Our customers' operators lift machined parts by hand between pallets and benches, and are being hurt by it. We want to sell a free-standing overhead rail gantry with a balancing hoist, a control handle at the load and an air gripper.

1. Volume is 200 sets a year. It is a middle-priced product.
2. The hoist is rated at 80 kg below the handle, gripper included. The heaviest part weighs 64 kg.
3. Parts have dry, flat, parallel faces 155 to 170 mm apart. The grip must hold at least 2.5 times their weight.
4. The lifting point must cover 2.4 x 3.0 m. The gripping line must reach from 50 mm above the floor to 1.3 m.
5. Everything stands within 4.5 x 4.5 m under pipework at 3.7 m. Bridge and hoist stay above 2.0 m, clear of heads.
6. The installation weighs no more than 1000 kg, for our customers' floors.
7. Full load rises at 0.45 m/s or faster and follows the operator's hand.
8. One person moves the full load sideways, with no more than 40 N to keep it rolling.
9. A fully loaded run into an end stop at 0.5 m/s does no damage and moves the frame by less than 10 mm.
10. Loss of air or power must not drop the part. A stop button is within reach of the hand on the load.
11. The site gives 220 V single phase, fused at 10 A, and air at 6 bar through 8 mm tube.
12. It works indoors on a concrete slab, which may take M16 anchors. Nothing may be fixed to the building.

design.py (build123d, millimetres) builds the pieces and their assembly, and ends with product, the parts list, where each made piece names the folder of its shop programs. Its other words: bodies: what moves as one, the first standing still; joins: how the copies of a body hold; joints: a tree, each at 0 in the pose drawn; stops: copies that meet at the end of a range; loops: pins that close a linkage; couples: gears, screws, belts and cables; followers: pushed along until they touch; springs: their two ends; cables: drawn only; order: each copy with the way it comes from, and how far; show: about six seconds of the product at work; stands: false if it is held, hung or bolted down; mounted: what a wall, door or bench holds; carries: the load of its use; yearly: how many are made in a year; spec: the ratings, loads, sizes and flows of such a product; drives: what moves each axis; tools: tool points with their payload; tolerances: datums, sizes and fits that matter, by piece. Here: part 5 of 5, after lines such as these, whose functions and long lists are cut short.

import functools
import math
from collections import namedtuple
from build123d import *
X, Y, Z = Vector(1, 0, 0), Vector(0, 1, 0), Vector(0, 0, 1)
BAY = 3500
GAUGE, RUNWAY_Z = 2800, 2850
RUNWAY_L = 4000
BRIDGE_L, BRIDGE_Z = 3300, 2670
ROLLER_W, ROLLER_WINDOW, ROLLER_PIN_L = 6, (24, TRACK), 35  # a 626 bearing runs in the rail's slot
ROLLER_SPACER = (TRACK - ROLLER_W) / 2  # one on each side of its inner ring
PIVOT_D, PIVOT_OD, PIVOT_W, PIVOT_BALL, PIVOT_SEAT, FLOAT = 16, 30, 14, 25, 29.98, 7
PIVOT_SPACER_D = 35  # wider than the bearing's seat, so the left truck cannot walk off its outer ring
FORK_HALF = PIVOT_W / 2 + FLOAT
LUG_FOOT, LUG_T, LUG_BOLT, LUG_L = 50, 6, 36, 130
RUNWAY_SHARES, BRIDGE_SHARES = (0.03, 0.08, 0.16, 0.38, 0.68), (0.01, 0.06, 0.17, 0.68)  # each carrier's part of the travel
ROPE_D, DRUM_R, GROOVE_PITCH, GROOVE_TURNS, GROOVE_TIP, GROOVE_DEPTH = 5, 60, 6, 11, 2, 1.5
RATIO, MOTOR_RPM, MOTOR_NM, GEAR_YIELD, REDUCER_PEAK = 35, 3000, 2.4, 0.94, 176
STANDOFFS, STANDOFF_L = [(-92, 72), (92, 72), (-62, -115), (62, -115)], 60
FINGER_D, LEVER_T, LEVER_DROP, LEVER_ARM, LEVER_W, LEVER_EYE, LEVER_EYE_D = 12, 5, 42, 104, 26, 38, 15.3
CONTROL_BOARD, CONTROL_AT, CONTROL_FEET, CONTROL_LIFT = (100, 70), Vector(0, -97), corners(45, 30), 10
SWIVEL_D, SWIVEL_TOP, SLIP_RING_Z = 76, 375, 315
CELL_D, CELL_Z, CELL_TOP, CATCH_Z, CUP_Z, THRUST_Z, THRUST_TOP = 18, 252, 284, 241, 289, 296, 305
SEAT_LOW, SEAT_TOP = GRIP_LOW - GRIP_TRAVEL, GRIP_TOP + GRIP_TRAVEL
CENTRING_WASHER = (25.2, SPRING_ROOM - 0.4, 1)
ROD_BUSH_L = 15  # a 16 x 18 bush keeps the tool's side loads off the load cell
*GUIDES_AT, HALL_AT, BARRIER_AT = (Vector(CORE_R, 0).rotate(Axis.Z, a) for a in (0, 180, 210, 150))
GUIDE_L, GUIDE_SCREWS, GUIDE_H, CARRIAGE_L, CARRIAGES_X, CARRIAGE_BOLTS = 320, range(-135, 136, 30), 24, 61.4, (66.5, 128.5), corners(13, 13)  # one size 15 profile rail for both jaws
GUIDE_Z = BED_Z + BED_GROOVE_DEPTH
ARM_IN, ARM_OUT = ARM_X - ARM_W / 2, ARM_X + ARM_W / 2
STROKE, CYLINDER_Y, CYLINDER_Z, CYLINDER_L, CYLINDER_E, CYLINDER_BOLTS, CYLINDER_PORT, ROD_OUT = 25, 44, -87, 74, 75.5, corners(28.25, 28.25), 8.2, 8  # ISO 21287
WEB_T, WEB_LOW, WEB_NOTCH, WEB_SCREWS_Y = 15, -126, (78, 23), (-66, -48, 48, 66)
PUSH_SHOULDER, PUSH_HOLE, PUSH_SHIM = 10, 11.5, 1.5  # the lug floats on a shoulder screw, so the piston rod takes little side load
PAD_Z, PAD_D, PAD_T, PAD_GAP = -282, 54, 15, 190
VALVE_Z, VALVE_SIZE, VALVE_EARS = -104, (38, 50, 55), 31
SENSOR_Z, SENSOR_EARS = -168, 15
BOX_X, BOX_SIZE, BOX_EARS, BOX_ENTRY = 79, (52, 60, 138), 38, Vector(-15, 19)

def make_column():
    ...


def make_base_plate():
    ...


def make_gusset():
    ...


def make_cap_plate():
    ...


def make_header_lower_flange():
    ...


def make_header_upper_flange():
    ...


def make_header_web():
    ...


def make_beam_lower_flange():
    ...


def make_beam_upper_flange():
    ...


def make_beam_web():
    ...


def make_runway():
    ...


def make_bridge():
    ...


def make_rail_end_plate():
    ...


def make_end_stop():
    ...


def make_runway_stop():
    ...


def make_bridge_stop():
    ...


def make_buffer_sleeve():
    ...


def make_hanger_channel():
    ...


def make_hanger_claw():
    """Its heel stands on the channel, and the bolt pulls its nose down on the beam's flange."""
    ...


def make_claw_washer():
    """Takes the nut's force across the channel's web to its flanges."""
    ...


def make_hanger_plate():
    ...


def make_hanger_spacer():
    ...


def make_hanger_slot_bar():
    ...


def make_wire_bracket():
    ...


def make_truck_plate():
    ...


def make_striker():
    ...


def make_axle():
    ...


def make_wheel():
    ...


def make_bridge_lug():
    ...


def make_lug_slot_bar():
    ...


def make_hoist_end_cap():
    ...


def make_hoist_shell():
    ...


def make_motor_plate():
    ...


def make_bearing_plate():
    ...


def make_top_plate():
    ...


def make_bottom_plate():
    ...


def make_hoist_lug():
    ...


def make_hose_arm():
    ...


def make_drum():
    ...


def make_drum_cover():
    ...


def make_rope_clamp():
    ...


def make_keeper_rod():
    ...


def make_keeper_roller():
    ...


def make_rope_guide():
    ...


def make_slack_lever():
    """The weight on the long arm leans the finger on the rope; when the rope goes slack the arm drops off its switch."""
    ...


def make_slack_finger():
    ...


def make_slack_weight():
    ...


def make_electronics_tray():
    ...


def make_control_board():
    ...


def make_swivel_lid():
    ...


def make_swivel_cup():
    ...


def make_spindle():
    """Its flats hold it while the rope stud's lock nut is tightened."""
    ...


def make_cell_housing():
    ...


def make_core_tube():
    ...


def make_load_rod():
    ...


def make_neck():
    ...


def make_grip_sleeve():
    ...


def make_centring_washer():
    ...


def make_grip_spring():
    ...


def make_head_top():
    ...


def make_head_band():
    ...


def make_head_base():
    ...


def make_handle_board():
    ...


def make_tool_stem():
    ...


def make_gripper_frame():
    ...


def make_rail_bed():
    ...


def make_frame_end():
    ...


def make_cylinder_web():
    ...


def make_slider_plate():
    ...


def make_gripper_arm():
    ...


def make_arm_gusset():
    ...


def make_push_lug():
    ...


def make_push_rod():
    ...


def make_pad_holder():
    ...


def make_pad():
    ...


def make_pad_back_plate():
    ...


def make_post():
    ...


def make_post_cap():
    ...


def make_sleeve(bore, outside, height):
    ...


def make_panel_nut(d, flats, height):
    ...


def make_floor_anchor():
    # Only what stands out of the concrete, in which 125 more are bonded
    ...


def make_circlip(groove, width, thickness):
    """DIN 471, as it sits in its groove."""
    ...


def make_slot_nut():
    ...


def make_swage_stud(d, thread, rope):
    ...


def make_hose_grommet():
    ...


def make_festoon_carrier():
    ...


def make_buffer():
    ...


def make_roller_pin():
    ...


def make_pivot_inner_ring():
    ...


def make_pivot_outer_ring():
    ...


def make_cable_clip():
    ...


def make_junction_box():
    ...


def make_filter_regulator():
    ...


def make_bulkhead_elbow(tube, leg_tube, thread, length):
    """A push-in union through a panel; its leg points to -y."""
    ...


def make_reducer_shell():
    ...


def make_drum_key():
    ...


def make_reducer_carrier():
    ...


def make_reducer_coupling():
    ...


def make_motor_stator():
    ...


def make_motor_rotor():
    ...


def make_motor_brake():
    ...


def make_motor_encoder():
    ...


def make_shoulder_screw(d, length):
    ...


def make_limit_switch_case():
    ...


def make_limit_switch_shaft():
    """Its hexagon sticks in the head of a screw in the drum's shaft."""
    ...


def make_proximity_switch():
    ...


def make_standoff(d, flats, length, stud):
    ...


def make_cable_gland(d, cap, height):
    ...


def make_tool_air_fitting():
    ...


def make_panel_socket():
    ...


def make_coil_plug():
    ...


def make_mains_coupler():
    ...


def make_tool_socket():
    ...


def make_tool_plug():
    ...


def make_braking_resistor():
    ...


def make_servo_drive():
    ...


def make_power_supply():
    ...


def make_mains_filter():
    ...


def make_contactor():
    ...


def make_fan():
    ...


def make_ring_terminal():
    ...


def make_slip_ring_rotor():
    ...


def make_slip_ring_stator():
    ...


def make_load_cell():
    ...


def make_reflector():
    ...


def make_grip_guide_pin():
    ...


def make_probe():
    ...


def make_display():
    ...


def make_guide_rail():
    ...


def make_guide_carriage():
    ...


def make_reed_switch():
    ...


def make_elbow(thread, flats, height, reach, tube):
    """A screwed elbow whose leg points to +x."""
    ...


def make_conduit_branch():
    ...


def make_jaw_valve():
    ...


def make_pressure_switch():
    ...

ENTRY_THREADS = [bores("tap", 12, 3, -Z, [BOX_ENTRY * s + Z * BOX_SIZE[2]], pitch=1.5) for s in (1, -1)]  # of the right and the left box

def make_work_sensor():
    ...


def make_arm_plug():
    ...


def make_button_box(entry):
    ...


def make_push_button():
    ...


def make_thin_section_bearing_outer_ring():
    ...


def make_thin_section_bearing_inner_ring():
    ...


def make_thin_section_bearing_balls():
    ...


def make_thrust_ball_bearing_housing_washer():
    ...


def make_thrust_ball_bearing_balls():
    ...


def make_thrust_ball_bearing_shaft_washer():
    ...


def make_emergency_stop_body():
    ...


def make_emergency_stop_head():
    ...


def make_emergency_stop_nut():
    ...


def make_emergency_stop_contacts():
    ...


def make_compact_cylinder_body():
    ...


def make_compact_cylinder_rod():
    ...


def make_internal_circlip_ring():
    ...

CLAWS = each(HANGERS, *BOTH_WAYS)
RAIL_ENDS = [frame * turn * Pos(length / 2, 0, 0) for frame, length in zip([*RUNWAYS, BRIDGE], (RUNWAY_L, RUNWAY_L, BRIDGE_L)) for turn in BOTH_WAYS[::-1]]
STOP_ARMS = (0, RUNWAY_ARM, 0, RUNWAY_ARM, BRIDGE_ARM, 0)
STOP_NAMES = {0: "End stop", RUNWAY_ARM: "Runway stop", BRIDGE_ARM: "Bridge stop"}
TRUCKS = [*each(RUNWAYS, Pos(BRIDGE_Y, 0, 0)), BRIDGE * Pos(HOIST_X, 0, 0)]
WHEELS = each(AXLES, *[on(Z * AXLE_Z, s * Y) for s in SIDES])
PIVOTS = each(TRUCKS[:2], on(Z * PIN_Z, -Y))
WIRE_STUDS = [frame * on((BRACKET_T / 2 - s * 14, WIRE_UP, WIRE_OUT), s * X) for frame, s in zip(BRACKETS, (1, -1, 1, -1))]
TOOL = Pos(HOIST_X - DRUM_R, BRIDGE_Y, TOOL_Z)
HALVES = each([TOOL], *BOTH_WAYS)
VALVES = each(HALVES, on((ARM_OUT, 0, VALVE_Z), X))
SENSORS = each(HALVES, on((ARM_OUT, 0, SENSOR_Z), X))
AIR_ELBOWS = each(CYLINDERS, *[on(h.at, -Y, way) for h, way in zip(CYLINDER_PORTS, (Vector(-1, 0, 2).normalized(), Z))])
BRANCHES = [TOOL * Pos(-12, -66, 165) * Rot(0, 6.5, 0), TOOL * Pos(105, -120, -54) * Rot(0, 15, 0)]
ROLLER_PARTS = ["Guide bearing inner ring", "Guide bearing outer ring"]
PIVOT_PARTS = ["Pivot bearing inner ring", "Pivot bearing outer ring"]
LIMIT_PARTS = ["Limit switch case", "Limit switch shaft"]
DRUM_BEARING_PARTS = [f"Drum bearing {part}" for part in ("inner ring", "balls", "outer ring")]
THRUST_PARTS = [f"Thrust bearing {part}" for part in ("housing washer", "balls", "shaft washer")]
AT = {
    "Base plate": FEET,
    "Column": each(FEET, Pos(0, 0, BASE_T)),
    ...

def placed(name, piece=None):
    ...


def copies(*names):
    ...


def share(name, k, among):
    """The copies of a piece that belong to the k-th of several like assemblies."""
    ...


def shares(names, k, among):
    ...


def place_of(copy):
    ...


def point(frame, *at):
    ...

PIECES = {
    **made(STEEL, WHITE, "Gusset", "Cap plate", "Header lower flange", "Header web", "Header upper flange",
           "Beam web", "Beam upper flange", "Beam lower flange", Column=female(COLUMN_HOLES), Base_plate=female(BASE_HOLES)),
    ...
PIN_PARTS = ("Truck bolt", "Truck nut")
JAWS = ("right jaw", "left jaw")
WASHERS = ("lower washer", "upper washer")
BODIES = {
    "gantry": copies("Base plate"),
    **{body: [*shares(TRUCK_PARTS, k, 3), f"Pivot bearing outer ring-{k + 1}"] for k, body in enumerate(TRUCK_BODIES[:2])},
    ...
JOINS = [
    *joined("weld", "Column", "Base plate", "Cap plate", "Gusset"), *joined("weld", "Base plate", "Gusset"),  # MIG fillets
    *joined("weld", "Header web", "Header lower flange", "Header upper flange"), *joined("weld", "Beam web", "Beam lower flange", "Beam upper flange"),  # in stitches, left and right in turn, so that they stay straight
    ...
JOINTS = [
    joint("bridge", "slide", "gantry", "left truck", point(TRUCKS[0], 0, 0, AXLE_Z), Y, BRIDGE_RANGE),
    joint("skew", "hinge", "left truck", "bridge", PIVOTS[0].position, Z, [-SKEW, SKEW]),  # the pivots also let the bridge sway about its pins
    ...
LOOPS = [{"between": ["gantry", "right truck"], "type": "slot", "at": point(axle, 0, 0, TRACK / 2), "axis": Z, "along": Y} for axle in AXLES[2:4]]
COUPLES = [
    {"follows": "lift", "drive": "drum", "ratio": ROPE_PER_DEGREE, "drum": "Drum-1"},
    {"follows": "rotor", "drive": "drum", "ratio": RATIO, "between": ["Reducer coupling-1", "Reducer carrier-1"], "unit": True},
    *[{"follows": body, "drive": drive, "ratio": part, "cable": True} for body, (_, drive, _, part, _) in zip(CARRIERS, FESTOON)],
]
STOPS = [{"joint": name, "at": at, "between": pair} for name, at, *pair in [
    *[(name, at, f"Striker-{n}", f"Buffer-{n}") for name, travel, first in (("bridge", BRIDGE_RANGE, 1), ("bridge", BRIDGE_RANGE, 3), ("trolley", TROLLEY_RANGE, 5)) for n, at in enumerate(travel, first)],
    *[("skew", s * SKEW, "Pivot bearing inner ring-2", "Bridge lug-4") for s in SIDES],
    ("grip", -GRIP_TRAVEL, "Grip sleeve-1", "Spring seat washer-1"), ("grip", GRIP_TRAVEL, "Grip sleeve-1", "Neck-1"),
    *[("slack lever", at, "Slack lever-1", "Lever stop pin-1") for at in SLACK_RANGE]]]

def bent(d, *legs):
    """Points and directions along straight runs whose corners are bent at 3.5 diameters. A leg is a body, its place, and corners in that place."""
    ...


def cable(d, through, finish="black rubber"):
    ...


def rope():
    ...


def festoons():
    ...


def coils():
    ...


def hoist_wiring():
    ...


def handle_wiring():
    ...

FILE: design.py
def gripper_wiring():
    valve_x, valve_z, top = ARM_OUT + 42, VALVE_Z + VALVE_SIZE[1] / 2 + 17, BOX_SIZE[2] + 17
    upper, lower = BRANCHES
    hose_y = CYLINDER_Y + CYLINDER_E / 2 + 14
    conduits = [
        cable(12, bent(12, ("handle", TOOL, (-BOX_X, -8, top)), ("handle", upper, (-67, 0, 0), (92, 0, 0)), ("handle", TOOL, (BOX_X, -8, top)))),
        cable(12, bent(12, ("handle", upper, (-8, 0, -8), (-34, 0, -34)), ("handle", TOOL, (-56, -95, 55), (-22, -115, -10)), ("handle", lower, (-60, 0, 0), (36, 0, 0)),
                       (JAWS[0], TOOL, (valve_x, -105, valve_z), (valve_x, -8, valve_z)))),
        cable(12, bent(12, ("handle", lower, (-8, 0, -8), (-42, 0, -42)), ("handle", TOOL, (-45, -120, -96)), (JAWS[1], TOOL, (-valve_x, -112, valve_z + 10), (-valve_x, -8, valve_z)))),
    ]
    for k, (jaw, half) in enumerate(zip(JAWS, HALVES)):
        rear, front = AIR_ELBOWS[2 * k:2 * k + 2]
        conduits += [
            cable(6, bent(6, ("handle", front, (6, 0, 14), (80, 0, 14)), (jaw, VALVES[k], (hose_y, 10, 27), (26, 10, 27)))),
            cable(6, bent(6, ("handle", rear, (6, 0, 14), (70, 0, 14)), (jaw, VALVES[k], (hose_y, -10, 27), (26, -10, 27)))),
            cable(2.5, bent(2.5, ("handle", AT["Reed switch"][k], (0, 3.2, 24), (0, 7, 32)), ("handle", half, (-20, hose_y, WEB_LOW)), (jaw, VALVES[k], (hose_y, -16, 10), (19, -20, 10)))),
            cable(2, bent(2, (jaw, VALVES[k], (-41, -10, 27), (-50, -10, 27), (-50, -10, 45), (-19, -10, 45)))),  # pressure switch
            cable(2.5, bent(2.5, (jaw, SENSORS[k], (7, 20, 7), (7, VALVE_Z - VALVE_SIZE[1] / 2 - SENSOR_Z, 7)))),
        ]
    return conduits


# ================================================================ Order of assembly
def put(what, way=None, travel=60, **more):
    return {"put": [what] if isinstance(what, str) else what, **({"from": way, "travel": travel} if way is not None else {}), **more}


def fit(*lists, travel=60):
    """Steps that bring copies in along their own axes, those of one direction together."""
    steps = []
    for some in lists:
        ways = {}
        for copy in copies(some) if isinstance(some, str) else some:
            ways.setdefault(tuple(round(v, 5) for v in place_of(copy).z_axis.direction), []).append(copy)
        steps += [put(together, way, travel) for way, together in ways.items()]
    return steps


def group(name, steps, way=None, travel=60, **more):
    return [{"group": name, "steps": steps}, put("@" + name, way, travel, **more)]


def column_steps(k):
    steps = [put(share("Base plate", k, 4)), put(share("Column", k, 4), Z), *[put(c, place_of(c).x_axis.direction, 150) for c in share("Gusset", k, 4)], put(share("Cap plate", k, 4), Z)]
    return group(f"column {k + 1}", steps, Z, 100)


def girder_steps(name, k, way):
    return group(f"{name.lower()} {k + 1}", [put(f"{name} lower flange-{k + 1}"), put(f"{name} web-{k + 1}", Z), put(f"{name} upper flange-{k + 1}", Z)], way, 200)


def truck_steps(k, way, travel):
    across = TRUCKS[k].y_axis.direction
    steps = [put(share("Truck plate", k, 3)), put(share("Axle", k, 3), -across), put(share("Drop pin", k, 3), across), put(share("Roller spacer", k, 3), across),
             put(shares(ROLLER_PARTS, k, 3), across), *fit(*[share(name, k, 3) for name in ("Roller pin", "Striker", "Striker screw")])]
    if k < len(PIVOTS):
        steps.append(put(shares(PIVOT_PARTS, k, 2), -across))
    for n in range(4 * k, 4 * k + 4):
        out = WHEELS[n].z_axis.direction
        steps += group(f"wheel {n + 1}", [put(f"Wheel-{n + 1}"), put(shares(("Wheel bearing inner ring", "Wheel bearing outer ring"), n, len(WHEELS)), out), put(f"Wheel bore circlip-{n + 1}", out)], out)
    return group(f"truck {k + 1}", steps + fit(share("Wheel circlip", k, 3)), way, travel)


def rail_end_steps(k):
    steps = []
    for n in (2 * k, 2 * k + 1):
        arm, out = STOP_ARMS[n], RAIL_ENDS[n].x_axis.direction
        stop = f"{STOP_NAMES[arm]}-{STOP_ARMS[:n + 1].count(arm)}"
        steps += group(f"rail end {n + 1}", [put(stop), *fit(*[share(name, n, 6) for name in ("Buffer", "Rail end plate", "Rail stop screw")])], out, arm + 120)
    return steps + fit(*[share(name, k, 3) for name in ("End plate screw", "Buffer sleeve", "Buffer bolt", "Buffer nut")], travel=120)


def slid(some, way, travel):
    """Copies that run in from a rail's end, the furthest first."""
    return [put(copy, way, travel) for copy in sorted(some, key=lambda c: place_of(c).position.dot(way))]


def wire_steps(k):
    steps = fit(share("Hose grommet", k, 2))
    for n in (2 * k + 1, 2 * k + 2):
        way = WIRE_STUDS[n - 1].z_axis.direction
        steps += [*group(f"wire end {n}", [put(f"Wire stud-{n}"), put(f"Wire nut-{2 * n - 1}", -way)], way), put(f"Wire nut-{2 * n}", -way)]
    return steps


def runway_steps(k):
    steps = [put(f"Runway-{k + 1}"), *slid(share("Hanger slot bar", k, 2), Y, RUNWAY_L), put(share("Hanger plate", k, 2), Z)]
    steps += fit(*[share(name, k, 2) for name in ("Hanger spacer", "Hanger channel", "Hanger bolt")], travel=110)
    steps += truck_steps(k, Y, RUNWAY_L)
    if k == 0:
        steps += [*slid(copies("Festoon carrier")[:len(RUNWAY_SHARES)], Y, RUNWAY_L), *slid(share("Slot nut", 0, 2), Y, RUNWAY_L),
                  *fit(share("Wire bracket", 0, 2), share("Slot bolt", 0, 2), travel=110)]
    return group(f"runway {k + 1}", steps + rail_end_steps(k) + ([] if k else wire_steps(0)), -Z, 300)


def bridge_steps():
    return group("bridge", [
        put("Bridge-1"), *slid(copies("Lug slot bar"), X, BRIDGE_L), *fit("Bridge lug", "Bridge lug bolt", travel=80), *truck_steps(2, -X, BRIDGE_L),
        *slid(copies("Festoon carrier")[len(RUNWAY_SHARES):], -X, BRIDGE_L), *slid(share("Slot nut", 1, 2), X, BRIDGE_L),
        *fit(share("Wire bracket", 1, 2), share("Slot bolt", 1, 2), travel=110), *rail_end_steps(2), *wire_steps(1)], -Z, 300) + [
        put(copies("Pivot spacer"), -Y, 160), *fit("Pivot pin", "Pivot washer", "Pivot nut", travel=80)]


def hoist_steps():
    drum = [put("Drum-1"), put(copies(*DRUM_BEARING_PARTS), Y), put("Drum cover-1", -Y), *fit("Drum screw"), put("Rope clamp-1", -Y), *fit("Rope clamp screw")]
    lever = [put("Slack lever-1"), *fit("Slack finger", "Slack weight", "Lever screw")]
    front = [put("Bearing plate-1"), *fit("Lever stop pin"), *group("slack lever", lever, Y),
             *fit("Lever pivot screw", "Proximity switch", "Switch nut", travel=110)]
    keeper = [put("Keeper rod-1"), put("Keeper roller-1", Y, 120), *fit("Keeper circlip")]
    top = [put("Top plate-1"), *fit("Mains inlet", "Hoist lug", "Hoist lug bolt", "Hoist lug nut", travel=140)]
    bottom = [put("Bottom plate-1"), put("Rope guide-1", -Z), *fit("Rope guide screw", copies("Coil socket", "Coil plug"), "Braking resistor", "Resistor screw")]
    tray = [put("Electronics tray-1"), *fit("Power supply", "Supply screw", ["Earth terminal-1"], ["Earth screw-1"], "Fan", "Fan screw", "Mains filter", "Contactor", "Servo drive", "Unit screw")]
    shells = [[put(f"Hoist shell-{k + 1}"), *fit(share("Shell insert", k, 2))] for k in (0, 1)]
    return group("hoist", [
        put("Motor plate-1"), put(copies("Reducer shell", "Reducer carrier", "Reducer coupling"), Y, 200), *fit("Reducer screw"),
        put(copies("Motor stator", "Motor rotor", "Motor brake", "Motor encoder"), Y), *fit("Motor screw", "Coupling screw", "Drum key", travel=160),
        *group("drum", drum, -Y, 170), put(copies("End bearing inner ring", "End bearing outer ring"), -Y), *fit("Shaft circlip", "Limit drive screw"),
        *group("keeper", keeper, -X), *group("bearing plate", front, -Y, 120), *fit("Tie screw", copies(*LIMIT_PARTS), "Limit switch screw", travel=190),
        *group("top plate", top, Z), *fit("Frame dowel", "Top plate screw", travel=140), *group("bottom plate", bottom, -Z), *fit("Bottom plate screw"),
        *fit("Board standoff", "Control board", "Board screw", ["Earth terminal-2"], ["Earth screw-2"], "Shell standoff", "Tray standoff", travel=180),
        *group("electronics tray", tray, -Y, 80), *fit("Tray screw", travel=80),  # all is wired and the cams are set before the shells go on
        *group("front shell", shells[0], -Y, 260), *group("rear shell", shells[1], Y, 260), *fit("Shell washer", "Shell screw", travel=120),
        put("Hoist end cap-1", -Y, 120), put("Hoist end cap-2", Y, 120), *fit("Cap screw"),
        put("Hose arm-1", Z, 80), *fit("Hose arm screw", "Air union", "Air union nut", travel=280)], -Z, 200)


def handle_steps():
    top = [put("Head top-1"), *fit("Head insert", copies("Stop switch", "Stop button")), *[put(part, path=[-Y * 12, -Z * 50]) for part in copies("Stop switch nut", "Stop contacts")],
           *fit("Side fitting"), put("Side fitting nut-1", path=[X * 14, -Z * 50])]
    neck = [put("Neck-1"), *fit("Hall probe", "Light barrier", "Grip guide pin")]
    core = [put("Core tube-1"), put("Rod bush-1", -Z), *fit(["Centring washer-2"], ["Grip spring-2"], travel=100), *group("neck", neck, Z, 100), *fit("Neck set screw", "Cell housing"),
            *group("grip", [put("Grip sleeve-1"), *fit("Grip magnet"), put("Reflector-1", path=[Z * 10, BARRIER_AT])], -Z, 180), put("Centring washer-1", -Z), put("Grip spring-1", -Z), *fit("Spring seat washer", "Grip circlip")]
    cell = [put("Swivel lid-1"), put("Load cell-1", -Z), put("Load rod-1", -Z)]
    swivel = [put("Spindle-1"), put(copies(*THRUST_PARTS), Z, 100), *group("swivel cup", [put("Swivel cup-1"), *fit("Swivel bush")], Z, 100)]
    base = [put("Head base-1"), put("Tool socket-1", Z), *fit("Tool socket nut")]
    # Lid, load cell and rod are tightened on their shoulders, and turned as one until the catch pin passes.
    # Every lead has 60 to spare, and is plugged in while board and base still hang below the band; four screws then shut the head.
    return group("handle", [
        *core, *group("load cell", cell, Z, 300), *fit("Catch pin", travel=90), *group("swivel", [*swivel, *group("head top", top, -Z)], Z, 100), *fit("Lid screw", travel=120),
        *fit(copies("Slip ring stator", "Slip ring rotor"), "Slip ring screw", "Slip ring set screw", travel=330), *group("rope end", [put("Rope stud-1"), put("Rope lock nut-1", -Z)], Z),
        *group("head band", [put("Head band-1"), *fit("Display")], -Z, 260), put("Handle board-1", -Z, 220), *group("head base", base, -Z, 220), *fit("Head screw", travel=260),
        put("Stem lock nut-1", -Z), *gripper_steps(), *fit("Stem pin", travel=120), put("Tool plug-1", path=[-Z * 12, Y * 100])], -Z, 100)


def rail_steps():
    """The carriages are pushed to the rail's ends, to bare two screws at a time."""
    row = sorted(copies("Guide carriage"), key=lambda carriage: place_of(carriage).position.X)
    steps, pitch = [put(["Guide rail-1", *row], -Z, 130)], math.ceil(CARRIAGE_L)
    for n in range(len(row) + 1):
        parked = [(k + 0.5) * pitch - GUIDE_L / 2 + (GUIDE_L - len(row) * pitch) * (k >= n) for k in range(len(row))]
        steps.append(put(share("Guide screw", n, len(row) + 1), -Z, 130, aside={c: point(TOOL, x, 0, GUIDE_Z) - place_of(c).position for c, x in zip(row, parked)}))
    return steps


def gripper_steps():
    steps = [put("Gripper frame-1"), put("Rail bed-1", -Z), *fit("Frame end", "Tool stem", "Stem bolt", "Stem nut", "Post", "Post screw", "Post cap", travel=180)]
    arms, cylinders = [], [put("Cylinder web-1")]
    for k, half in enumerate(HALVES):
        out, n = half.x_axis.direction, k + 1
        arms += group(f"arm {n}", [put(f"Slider plate-{n}"), put(f"Gripper arm-{n}", -Z), put(f"Arm gusset-{n}", -out, 100), put(f"Push lug-{n}", -out, 100)], -Z)
        cylinders += [put(shares(("Cylinder body", "Piston rod"), k, 2), -out, 220), *fit(share("Cylinder screw", k, 2), travel=200), put(f"Push rod-{n}", out, 180)]
    cylinders += [put(copies("Reed switch"), -Z), *fit("Air elbow")]
    steps += [*rail_steps(), *arms, *fit("Slider screw", travel=300), put(copies("Arm plug"), -Z), *group("cylinders", cylinders, -Z, 320), *fit("Web screw", "Push rod shim", "Push rod screw", travel=200)]
    for k, (half, box, entry) in enumerate(zip(HALVES, ("Right button box", "Left button box"), ("Tool lead gland", "Tool air fitting"))):
        out, n = half.x_axis.direction, k + 1
        steps += [*group(f"pad {n}", [put(f"Pad holder-{n}"), put(f"Pad-{n}", -out)], path=[-out * 60, -Z * 80]),
                  *group(box.lower(), [put(copies(box)), *fit(share("Push button", k, 2), entry)], Z, 200)]
    steps += fit("Pad back plate", "Pad nut", "Jaw valve", "Valve screw", "Pressure switch", "Work sensor", "Sensor screw", "Box screw", "Conduit elbow", travel=200)
    return group("gripper", [*steps, put(copies("Conduit branch"), -Y, 100)], -Z, 200)


def between_flanges(name, lift, middle, across):
    """Bolts, washers or nuts that go sideways into an H-section whose web lies at middle."""
    steps = []
    for copy in copies(name):
        at = place_of(copy)
        side = at.position.dot(across)
        steps.append(put(copy, path=[at.z_axis.direction * lift, across * math.copysign(90, side - math.copysign(middle, side))]))
    return steps


ORDER = [
    *[step for k in range(4) for step in column_steps(k)], *fit("Floor anchor", "Anchor washer", "Anchor nut", travel=160),
    *[step for screw, nut in zip(copies("Levelling screw"), copies("Levelling nut")) for step in group(screw.lower(), [put(screw), put(nut, -Z)], Z, 300)],
    *girder_steps("Header", 0, Z), *girder_steps("Header", 1, Z), *fit("Header bolt"), *between_flanges("Header washer", 30, BAY / 2, Y), *between_flanges("Header nut", 30, BAY / 2, Y),
    *girder_steps("Beam", 0, -Z), *girder_steps("Beam", 1, -Z), *between_flanges("Beam bolt", 44, GAUGE / 2, X),
    *between_flanges("Beam washer", 30, BAY / 2, Y), *between_flanges("Beam nut", 30, BAY / 2, Y),
    *runway_steps(0), *runway_steps(1), *[put(claw, -place_of(claw).y_axis.direction, 80) for claw in copies("Hanger claw")],
    *[put(washer, claw.x_axis.direction, 100) for washer, claw in zip(copies("Claw washer"), CLAWS)], *fit("Claw bolt", "Claw nut", travel=160),
    *fit("Isolator box", "Filter regulator", "Column screw", "Cable clip", "Clip screw", ["Earth terminal-3"], ["Earth screw-3"], travel=200),
    *bridge_steps(),
    *hoist_steps(), *fit(*PIN_PARTS), put("Mains coupler-1", path=[Z * 14, Z * 18 - X, -X * 30 + Z * 6, -Y * 300]),
    *handle_steps(),
]

if __name__ == "__main__":
    assembly = Compound(children=[
        *placed("Base plate", make_base_plate()),  # Base plate
        *placed("Column", make_column()),  # Column
        *placed("Gusset", make_gusset()),  # Gusset
        *placed("Cap plate", make_cap_plate()),  # Cap plate
        *placed("Floor anchor", make_floor_anchor()),  # Floor anchor
        *placed("Anchor washer"),  # Anchor washer
        *placed("Anchor nut"),  # Anchor nut
        *placed("Levelling screw"),  # Levelling screw
        *placed("Levelling nut"),  # Levelling nut
        *placed("Header lower flange", make_header_lower_flange()),  # Header lower flange
        *placed("Header web", make_header_web()),  # Header web
        *placed("Header upper flange", make_header_upper_flange()),  # Header upper flange
        *placed("Header bolt"),  # Header bolt
        *placed("Header washer"),  # Header washer
        *placed("Header nut"),  # Header nut
        *placed("Beam lower flange", make_beam_lower_flange()),  # Beam lower flange
        *placed("Beam web", make_beam_web()),  # Beam web
        *placed("Beam upper flange", make_beam_upper_flange()),  # Beam upper flange
        *placed("Beam bolt"),  # Beam bolt
        *placed("Beam washer"),  # Beam washer
        *placed("Beam nut"),  # Beam nut
        *placed("Hanger channel", make_hanger_channel()),  # Hanger channel
        *placed("Hanger bolt"),  # Hanger bolt
        *placed("Hanger spacer", make_hanger_spacer()),  # Hanger spacer
        *placed("Hanger plate", make_hanger_plate()),  # Hanger plate
        *placed("Hanger slot bar", make_hanger_slot_bar()),  # Hanger slot bar
        *placed("Hanger claw", make_hanger_claw()),  # Hanger claw
        *placed("Claw washer", make_claw_washer()),  # Claw washer
        *placed("Claw bolt"),  # Claw bolt
        *placed("Claw nut"),  # Claw nut
        *placed("Runway", make_runway()),  # Runway
        *placed("Bridge", make_bridge()),  # Bridge
        *placed("Rail end plate", make_rail_end_plate()),  # Rail end plate
        *placed("End plate screw"),  # End plate screw
        *placed("End stop", make_end_stop()),  # End stop
        *placed("Runway stop", make_runway_stop()),  # Runway stop
        *placed("Bridge stop", make_bridge_stop()),  # Bridge stop
        *placed("Rail stop screw"),  # Rail stop screw
        *placed("Buffer", make_buffer()),  # Buffer
        *placed("Buffer sleeve", make_buffer_sleeve()),  # Buffer sleeve
        *placed("Buffer bolt"),  # Buffer bolt
        *placed("Buffer nut"),  # Buffer nut
        *placed("Truck plate", make_truck_plate()),  # Truck plate
        *placed("Striker", make_striker()),  # Striker
        *placed("Striker screw"),  # Striker screw
        *placed("Axle", make_axle()),  # Axle
        *placed("Wheel", make_wheel()),  # Wheel
        *placed("Wheel bearing inner ring", make_sleeve(12, 17.1, 8)),  # Wheel bearing inner ring
        *placed("Wheel bearing outer ring", make_sleeve(17.3, 28, 8)),  # Wheel bearing outer ring
        *placed("Wheel circlip", make_circlip(11.5, 1.8, 1)),  # Wheel circlip
        *placed("Wheel bore circlip", make_internal_circlip_ring()),  # Wheel bore circlip
        *placed("Guide bearing inner ring", make_sleeve(6, 10.2, ROLLER_W)),  # Guide bearing inner ring
        *placed("Guide bearing outer ring", make_sleeve(10.4, 19, ROLLER_W)),  # Guide bearing outer ring
        *placed("Roller spacer", make_sleeve(6.1, 9, ROLLER_SPACER)),  # Roller spacer
        *placed("Roller pin", make_roller_pin()),  # Roller pin
        *placed("Drop pin"),  # Drop pin
        *placed("Bridge lug", make_bridge_lug()),  # Bridge lug
        *placed("Lug slot bar", make_lug_slot_bar()),  # Lug slot bar
        *placed("Bridge lug bolt"),  # Bridge lug bolt
        *placed("Pivot bearing inner ring", make_pivot_inner_ring()),  # Pivot bearing inner ring
        *placed("Pivot bearing outer ring", make_pivot_outer_ring()),  # Pivot bearing outer ring
        *placed("Pivot spacer", make_sleeve(PIVOT_D + 0.1, PIVOT_SPACER_D, FLOAT)),  # Pivot spacer
        *placed("Pivot pin", make_shoulder_screw(PIVOT_D, 2 * (FORK_HALF + LUG_T))),  # Pivot pin
        *placed("Pivot washer"),  # Pivot washer
        *placed("Pivot nut"),  # Pivot nut
        *placed("Truck bolt"),  # Truck bolt
        *placed("Truck nut"),  # Truck nut
        *placed("Festoon carrier", make_festoon_carrier()),  # Festoon carrier
        *placed("Wire bracket", make_wire_bracket()),  # Wire bracket
        *placed("Hose grommet", make_hose_grommet()),  # Hose grommet
        *placed("Wire stud", make_swage_stud(8, 28, 4)),  # Wire stud
        *placed("Wire nut"),  # Wire nut
        *placed("Isolator box", make_junction_box()),  # Isolator box
        *placed("Filter regulator", make_filter_regulator()),  # Filter regulator
        *placed("Column screw"),  # Column screw
        *placed("Cable clip", make_cable_clip()),  # Cable clip
        *placed("Clip screw"),  # Clip screw
        *placed("Slot nut", make_slot_nut()),  # Slot nut
        *placed("Slot bolt"),  # Slot bolt
        *placed("Hoist shell", make_hoist_shell()),  # Hoist shell
        *placed("Hoist end cap", make_hoist_end_cap()),  # Hoist end cap
        *placed("Shell insert"),  # Shell insert
        *placed("Cap screw"),  # Cap screw
        *placed("Motor plate", make_motor_plate()),  # Motor plate
        *placed("Bearing plate", make_bearing_plate()),  # Bearing plate
        *placed("Top plate", make_top_plate()),  # Top plate
        *placed("Bottom plate", make_bottom_plate()),  # Bottom plate
        *placed("Top plate screw"),  # Top plate screw
        *placed("Frame dowel"),  # Frame dowel
        *placed("Bottom plate screw"),  # Bottom plate screw
        *placed("Hoist lug", make_hoist_lug()),  # Hoist lug
        *placed("Hoist lug bolt"),  # Hoist lug bolt
        *placed("Hoist lug nut"),  # Hoist lug nut
        *placed("Hose arm", make_hose_arm()),  # Hose arm
        *placed("Hose arm screw"),  # Hose arm screw
        *placed("Air union", make_bulkhead_elbow(8, 6, 14, 18)),  # Air union
        *placed("Air union nut", make_panel_nut(14, 17, 4)),  # Air union nut

        *placed("Reducer shell", make_reducer_shell()),  # Reducer shell
        *placed("Reducer carrier", make_reducer_carrier()),  # Reducer carrier
        *placed("Reducer coupling", make_reducer_coupling()),  # Reducer coupling
        *placed("Reducer screw"),  # Reducer screw
        *placed("Motor stator", make_motor_stator()),  # Motor stator
        *placed("Motor rotor", make_motor_rotor()),  # Motor rotor
        *placed("Motor brake", make_motor_brake()),  # Motor brake
        *placed("Motor encoder", make_motor_encoder()),  # Motor encoder
        *placed("Motor screw"),  # Motor screw
        *placed("Coupling screw"),  # Coupling screw
        *placed("Drum", make_drum()),  # Drum
        *placed("Drum cover", make_drum_cover()),  # Drum cover
        *placed("Drum key", make_drum_key()),  # Drum key
        *placed("Drum screw"),  # Drum screw
        *placed("Drum bearing inner ring", make_thin_section_bearing_inner_ring()),  # Drum bearing inner ring
        *placed("Drum bearing balls", make_thin_section_bearing_balls()),  # Drum bearing balls
        *placed("Drum bearing outer ring", make_thin_section_bearing_outer_ring()),  # Drum bearing outer ring
        *placed("End bearing inner ring", make_sleeve(25, 33.6, 15)),  # End bearing inner ring
        *placed("End bearing outer ring", make_sleeve(33.8, 52, 15)),  # End bearing outer ring
        *placed("Shaft circlip", make_circlip(23.9, 2.6, 1.2)),  # Shaft circlip
        *placed("Rope clamp", make_rope_clamp()),  # Rope clamp
        *placed("Rope clamp screw"),  # Rope clamp screw
        *placed("Keeper rod", make_keeper_rod()),  # Keeper rod
        *placed("Keeper roller", make_keeper_roller()),  # Keeper roller
        *placed("Keeper circlip", make_circlip(11.5, 1.8, 1)),  # Keeper circlip
        *placed("Rope guide", make_rope_guide()),  # Rope guide
        *placed("Rope guide screw"),  # Rope guide screw
        *placed("Limit switch case", make_limit_switch_case()),  # Limit switch case
        *placed("Limit switch shaft", make_limit_switch_shaft()),  # Limit switch shaft
        *placed("Limit drive screw"),  # Limit drive screw
        *placed("Limit switch screw"),  # Limit switch screw
        *placed("Tie screw"),  # Tie screw
        *placed("Slack lever", make_slack_lever()),  # Slack lever
        *placed("Slack finger", make_slack_finger()),  # Slack finger
        *placed("Slack weight", make_slack_weight()),  # Slack weight
        *placed("Lever screw"),  # Lever screw
        *placed("Lever pivot screw", make_shoulder_screw(8, LEVER_T + 1)),  # Lever pivot screw
        *placed("Lever stop pin"),  # Lever stop pin
        *placed("Proximity switch", make_proximity_switch()),  # Proximity switch
        *placed("Switch nut", make_panel_nut(12, 17, 4)),  # Switch nut
        *placed("Shell standoff", make_standoff(6, 10, STANDOFF_L, 12)),  # Shell standoff
        *placed("Tray standoff", make_standoff(6, 10, STANDOFF_L, 12)),  # Tray standoff
        *placed("Tray screw"),  # Tray screw
        *placed("Shell washer"),  # Shell washer
        *placed("Shell screw"),  # Shell screw
        *placed("Electronics tray", make_electronics_tray()),  # Electronics tray
        *placed("Servo drive", make_servo_drive()),  # Servo drive
        *placed("Power supply", make_power_supply()),  # Power supply
        *placed("Mains filter", make_mains_filter()),  # Mains filter
        *placed("Contactor", make_contactor()),  # Contactor
        *placed("Fan", make_fan()),  # Fan
        *placed("Earth terminal", make_ring_terminal()),  # Earth terminal
        *placed("Earth screw"),  # Earth screw
        *placed("Unit screw"),  # Unit screw
        *placed("Supply screw"),  # Supply screw
        *placed("Fan screw"),  # Fan screw
        *placed("Braking resistor", make_braking_resistor()),  # Braking resistor
        *placed("Resistor screw"),  # Resistor screw
        *placed("Control board", make_control_board()),  # Control board
        *placed("Board standoff", make_standoff(3, 5.5, CONTROL_LIFT, 6)),  # Board standoff
        *placed("Board screw"),  # Board screw
        *placed("Mains inlet", make_panel_socket()),  # Mains inlet
        *placed("Mains coupler", make_mains_coupler()),  # Mains coupler
        *placed("Coil socket", make_panel_socket()),  # Coil socket
        *placed("Coil plug", make_coil_plug()),  # Coil plug
        *placed("Rope stud", make_swage_stud(10, 24, ROPE_D)),  # Rope stud
        *placed("Rope lock nut"),  # Rope lock nut
        *placed("Swivel lid", make_swivel_lid()),  # Swivel lid
        *placed("Swivel cup", make_swivel_cup()),  # Swivel cup
        *placed("Spindle", make_spindle()),  # Spindle
        *placed("Cell housing", make_cell_housing()),  # Cell housing
        *placed("Core tube", make_core_tube()),  # Core tube
        *placed("Load rod", make_load_rod()),  # Load rod
        *placed("Neck", make_neck()),  # Neck
        *placed("Grip sleeve", make_grip_sleeve()),  # Grip sleeve
        *placed("Head top", make_head_top()),  # Head top
        *placed("Head band", make_head_band()),  # Head band
        *placed("Head base", make_head_base()),  # Head base
        *placed("Tool stem", make_tool_stem()),  # Tool stem
        *placed("Gripper frame", make_gripper_frame()),  # Gripper frame
        *placed("Rail bed", make_rail_bed()),  # Rail bed
        *placed("Lid screw"),  # Lid screw
        *placed("Swivel bush", make_sleeve(16.02, 18.04, SLIP_RING_Z - THRUST_TOP)),  # Swivel bush
        *placed("Thrust bearing housing washer", make_thrust_ball_bearing_housing_washer()),  # Thrust bearing housing washer
        *placed("Thrust bearing balls", make_thrust_ball_bearing_balls()),  # Thrust bearing balls
        *placed("Thrust bearing shaft washer", make_thrust_ball_bearing_shaft_washer()),  # Thrust bearing shaft washer
        *placed("Slip ring stator", make_slip_ring_stator()),  # Slip ring stator
        *placed("Slip ring rotor", make_slip_ring_rotor()),  # Slip ring rotor
        *placed("Slip ring screw"),  # Slip ring screw
        *placed("Slip ring set screw"),  # Slip ring set screw
        *placed("Rod bush", make_sleeve(16.05, 18.04, ROD_BUSH_L)),  # Rod bush
        *placed("Load cell", make_load_cell()),  # Load cell
        *placed("Catch pin"),  # Catch pin
        *placed("Tool socket", make_tool_socket()),  # Tool socket
        *placed("Tool socket nut", make_panel_nut(8, 11, 3)),  # Tool socket nut
        *placed("Tool plug", make_tool_plug()),  # Tool plug
        *placed("Head screw"),  # Head screw
        *placed("Head insert"),  # Head insert
        *placed("Handle board", make_handle_board()),  # Handle board
        *placed("Stop switch", make_emergency_stop_body()),  # Stop switch
        *placed("Stop button", make_emergency_stop_head()),  # Stop button
        *placed("Stop switch nut", make_emergency_stop_nut()),  # Stop switch nut
        *placed("Stop contacts", make_emergency_stop_contacts()),  # Stop contacts
        *placed("Display", make_display()),  # Display
        *placed("Side fitting", make_bulkhead_elbow(4, 4, 10, 10)),  # Side fitting
        *placed("Side fitting nut", make_panel_nut(10, 13, 3)),  # Side fitting nut
        *placed("Neck set screw"),  # Neck set screw
        *placed("Hall probe", make_probe()),  # Hall probe
        *placed("Light barrier", make_probe()),  # Light barrier
        *placed("Grip guide pin", make_grip_guide_pin()),  # Grip guide pin
        *placed("Grip magnet"),  # Grip magnet
        *placed("Reflector", make_reflector()),  # Reflector
        *placed("Centring washer", make_centring_washer()),  # Centring washer
        *placed("Grip spring", make_grip_spring()),  # Grip spring
        *placed("Spring seat washer", make_sleeve(25.1, 35, 2)),  # Spring seat washer
        *placed("Grip circlip", make_circlip(23.9, 2.6, 1.2)),  # Grip circlip
        *placed("Stem pin", make_sleeve(3, 5, 30)),  # Stem pin
        *placed("Stem lock nut"),  # Stem lock nut
        *placed("Stem bolt"),  # Stem bolt
        *placed("Stem nut"),  # Stem nut
        *placed("Frame end", make_frame_end()),  # Frame end
        *placed("Cylinder web", make_cylinder_web()),  # Cylinder web
        *placed("Web screw"),  # Web screw
        *placed("Guide rail", make_guide_rail()),  # Guide rail
        *placed("Guide carriage", make_guide_carriage()),  # Guide carriage
        *placed("Guide screw"),  # Guide screw
        *placed("Slider plate", make_slider_plate()),  # Slider plate
        *placed("Slider screw"),  # Slider screw
        *placed("Gripper arm", make_gripper_arm()),  # Gripper arm
        *placed("Arm gusset", make_arm_gusset()),  # Arm gusset
        *placed("Push lug", make_push_lug()),  # Push lug
        *placed("Arm plug", make_arm_plug()),  # Arm plug
        *placed("Cylinder body", make_compact_cylinder_body()),  # Cylinder body
        *placed("Piston rod", make_compact_cylinder_rod()),  # Piston rod
        *placed("Cylinder screw"),  # Cylinder screw
        *placed("Reed switch", make_reed_switch()),  # Reed switch
        *placed("Air elbow", make_elbow(9.73, 13, 14, 21, 6)),  # Air elbow
        *placed("Push rod", make_push_rod()),  # Push rod
        *placed("Push rod shim", make_sleeve(PUSH_SHOULDER + 0.1, 16, PUSH_SHIM)),  # Push rod shim
        *placed("Push rod screw", make_shoulder_screw(PUSH_SHOULDER, PUSH_SHOULDER)),  # Push rod screw
        *placed("Pad holder", make_pad_holder()),  # Pad holder
        *placed("Pad", make_pad()),  # Pad
        *placed("Pad back plate", make_pad_back_plate()),  # Pad back plate
        *placed("Pad nut"),  # Pad nut
        *placed("Jaw valve", make_jaw_valve()),  # Jaw valve
        *placed("Pressure switch", make_pressure_switch()),  # Pressure switch
        *placed("Valve screw"),  # Valve screw
        *placed("Work sensor", make_work_sensor()),  # Work sensor
        *placed("Sensor screw"),  # Sensor screw
        *placed("Post", make_post()),  # Post
        *placed("Post cap", make_post_cap()),  # Post cap
        *placed("Post screw"),  # Post screw
        *placed("Right button box", make_button_box(ENTRY_THREADS[0])),  # Right button box
        *placed("Left button box", make_button_box(ENTRY_THREADS[1])),  # Left button box
        *placed("Tool lead gland", make_cable_gland(12, 16.8, 22)),  # Tool lead gland
        *placed("Tool air fitting", make_tool_air_fitting()),  # Tool air fitting
        *placed("Box screw"),  # Box screw
        *placed("Push button", make_push_button()),  # Push button
        *placed("Conduit elbow", make_elbow(16, 19, 17, 22, 12)),  # Conduit elbow
        *placed("Conduit branch", make_conduit_branch()),  # Conduit branch
    ])

product = {
    "name": "Servo balancing hoist on an aluminium rail gantry",
    "yearly": 200,
    "pieces": PIECES,
    "bodies": BODIES,
    "joins": JOINS,
    "joints": JOINTS,
    "loops": LOOPS,
    "couples": COUPLES,
    "stops": STOPS,
    "followers": [{"joint": body, "between": [washer, "Grip sleeve-1"], "toward": -1} for body, washer in zip(WASHERS, copies("Centring washer"))],
    "springs": [{"copy": spring, "from": [body, point(washer, 0, 0, CENTRING_WASHER[2])], "to": ["handle", point(TOOL, 0, 0, seat)]}
                for spring, body, washer, seat in zip(copies("Grip spring"), WASHERS, AT["Centring washer"], (SEAT_LOW, SEAT_TOP))],
    "drives": [{"joint": "drum", "by": ["Motor stator-1", "Motor rotor-1"], "rated": round(MOTOR_NM * RATIO * GEAR_YIELD), "peak": REDUCER_PEAK, "speed": round(6 * MOTOR_RPM / RATIO), "brake": True},
               *[{"joint": jaw, "by": shares(("Cylinder body", "Piston rod"), k, 2), "rated": 1575, "peak": 1750, "speed": 25} for k, jaw in enumerate(JAWS)]],
    "tools": [{"on": "Gripper frame-1", "at": point(TOOL, 0, 0, PAD_Z), "payload_kg": 64}],  # the gripper adds 17.6 kg under the handle
    # 220 V, 10 A: isolator and fuse on the left rear column, festoon, coupler, filter; then the contactor and servo drive (5.5 A, 17 A peak), and the 24 V supply.
    # Earth has its own screws on that column, on the tray and on the hoist's frame.
    # 24 V, 2.2 A: from the supply to the control board, and on through the signal coil and slip ring to the handle board. 5 V, 0.1 A: a regulator on each board.
    # Motor, encoder and braking resistor: the servo drive, each by its own lead; the drive takes its orders from the control board over RS-485.
    # Brake (0.5 A), contactor coil and fan: a transistor each on the control board. Upper and lower cams and slack switch: three inputs there.
    # Stop button: two channels of two cores each. A feeds safe torque off 1, contactor, brake and jaw valves. B runs through the final cam too, and feeds safe torque off 2 and the brake relay.
    # Either channel alone takes the torque off and drops the brake, and the control board compares them. The relay also needs the drive's brake output, so a tripped drive drops the brake.
    # Load cell, Hall probe, light barrier and display: the handle board. Valves, reed switches, work sensors and pressure switches: its tool lead, the button boxes and the conduits.
    # Air, 6 bar: filter regulator on the column, blue coils, union on the hoist, black coil, slip ring, side fitting, left button box, conduits, valves, cylinders.
    # Handle and gripper carry 24 V only. Each pair of valve coils is wired in series with channel A and a button on each box; that for opening also with a transistor, which conducts only while the load cell reads the empty tool.
    # A second transistor, in series with both pressure switches, bridges the closing buttons while the load cell reads a load, so the air stays on the jaws while the work hangs, until their pressure falls to 5.3 bar.
    # Otherwise, with a button let go, and always with the stop pressed, the valves centre and their checks lock the jaws where they stand. With the jaws shut, the hoist lifts only while both pressure switches are closed.
    "cables": [*rope(), *festoons(), *coils(), *hoist_wiring(), *handle_wiring(), *gripper_wiring()],
    "order": ORDER,
    # The dowel holes are drilled and reamed with the three plates clamped together and the bearing seats in line; those in the upright plates are then eased to a slip fit
    "tolerances": {"together": [["Top plate", plate] for plate in ("Bearing plate", "Motor plate")]},
    "show": [{"move": {"bridge": 300, "trolley": -350, "drum": 300}, "seconds": 1.2}, {"move": dict.fromkeys(JAWS, STROKE), "seconds": 0.6},
             {"move": {"drum": -400}, "seconds": 1.4}, {"move": {"bridge": -1000, "trolley": 900, "swivel": 180}, "seconds": 2.2},
             {"move": {"drum": 150}, "seconds": 1.1}, {"move": dict.fromkeys(JAWS, 0), "seconds": 0.6}],
    "carries": [{"on": ["Pad holder-1", "Pad holder-2"], "newtons": 630}],
    "stands": False,
    "mounted": copies("Base plate", "Floor anchor"),
    "spec": {"grams": 890000,
             "volts": 220, "watts": 850,
             "flows": [{"of": "air", "bar": 6, "in": point(AT["Air union"][0], 0, 0, -16), "out": point(AT["Air union"][0], 0, -19, 18), "bore": 5}]},
}
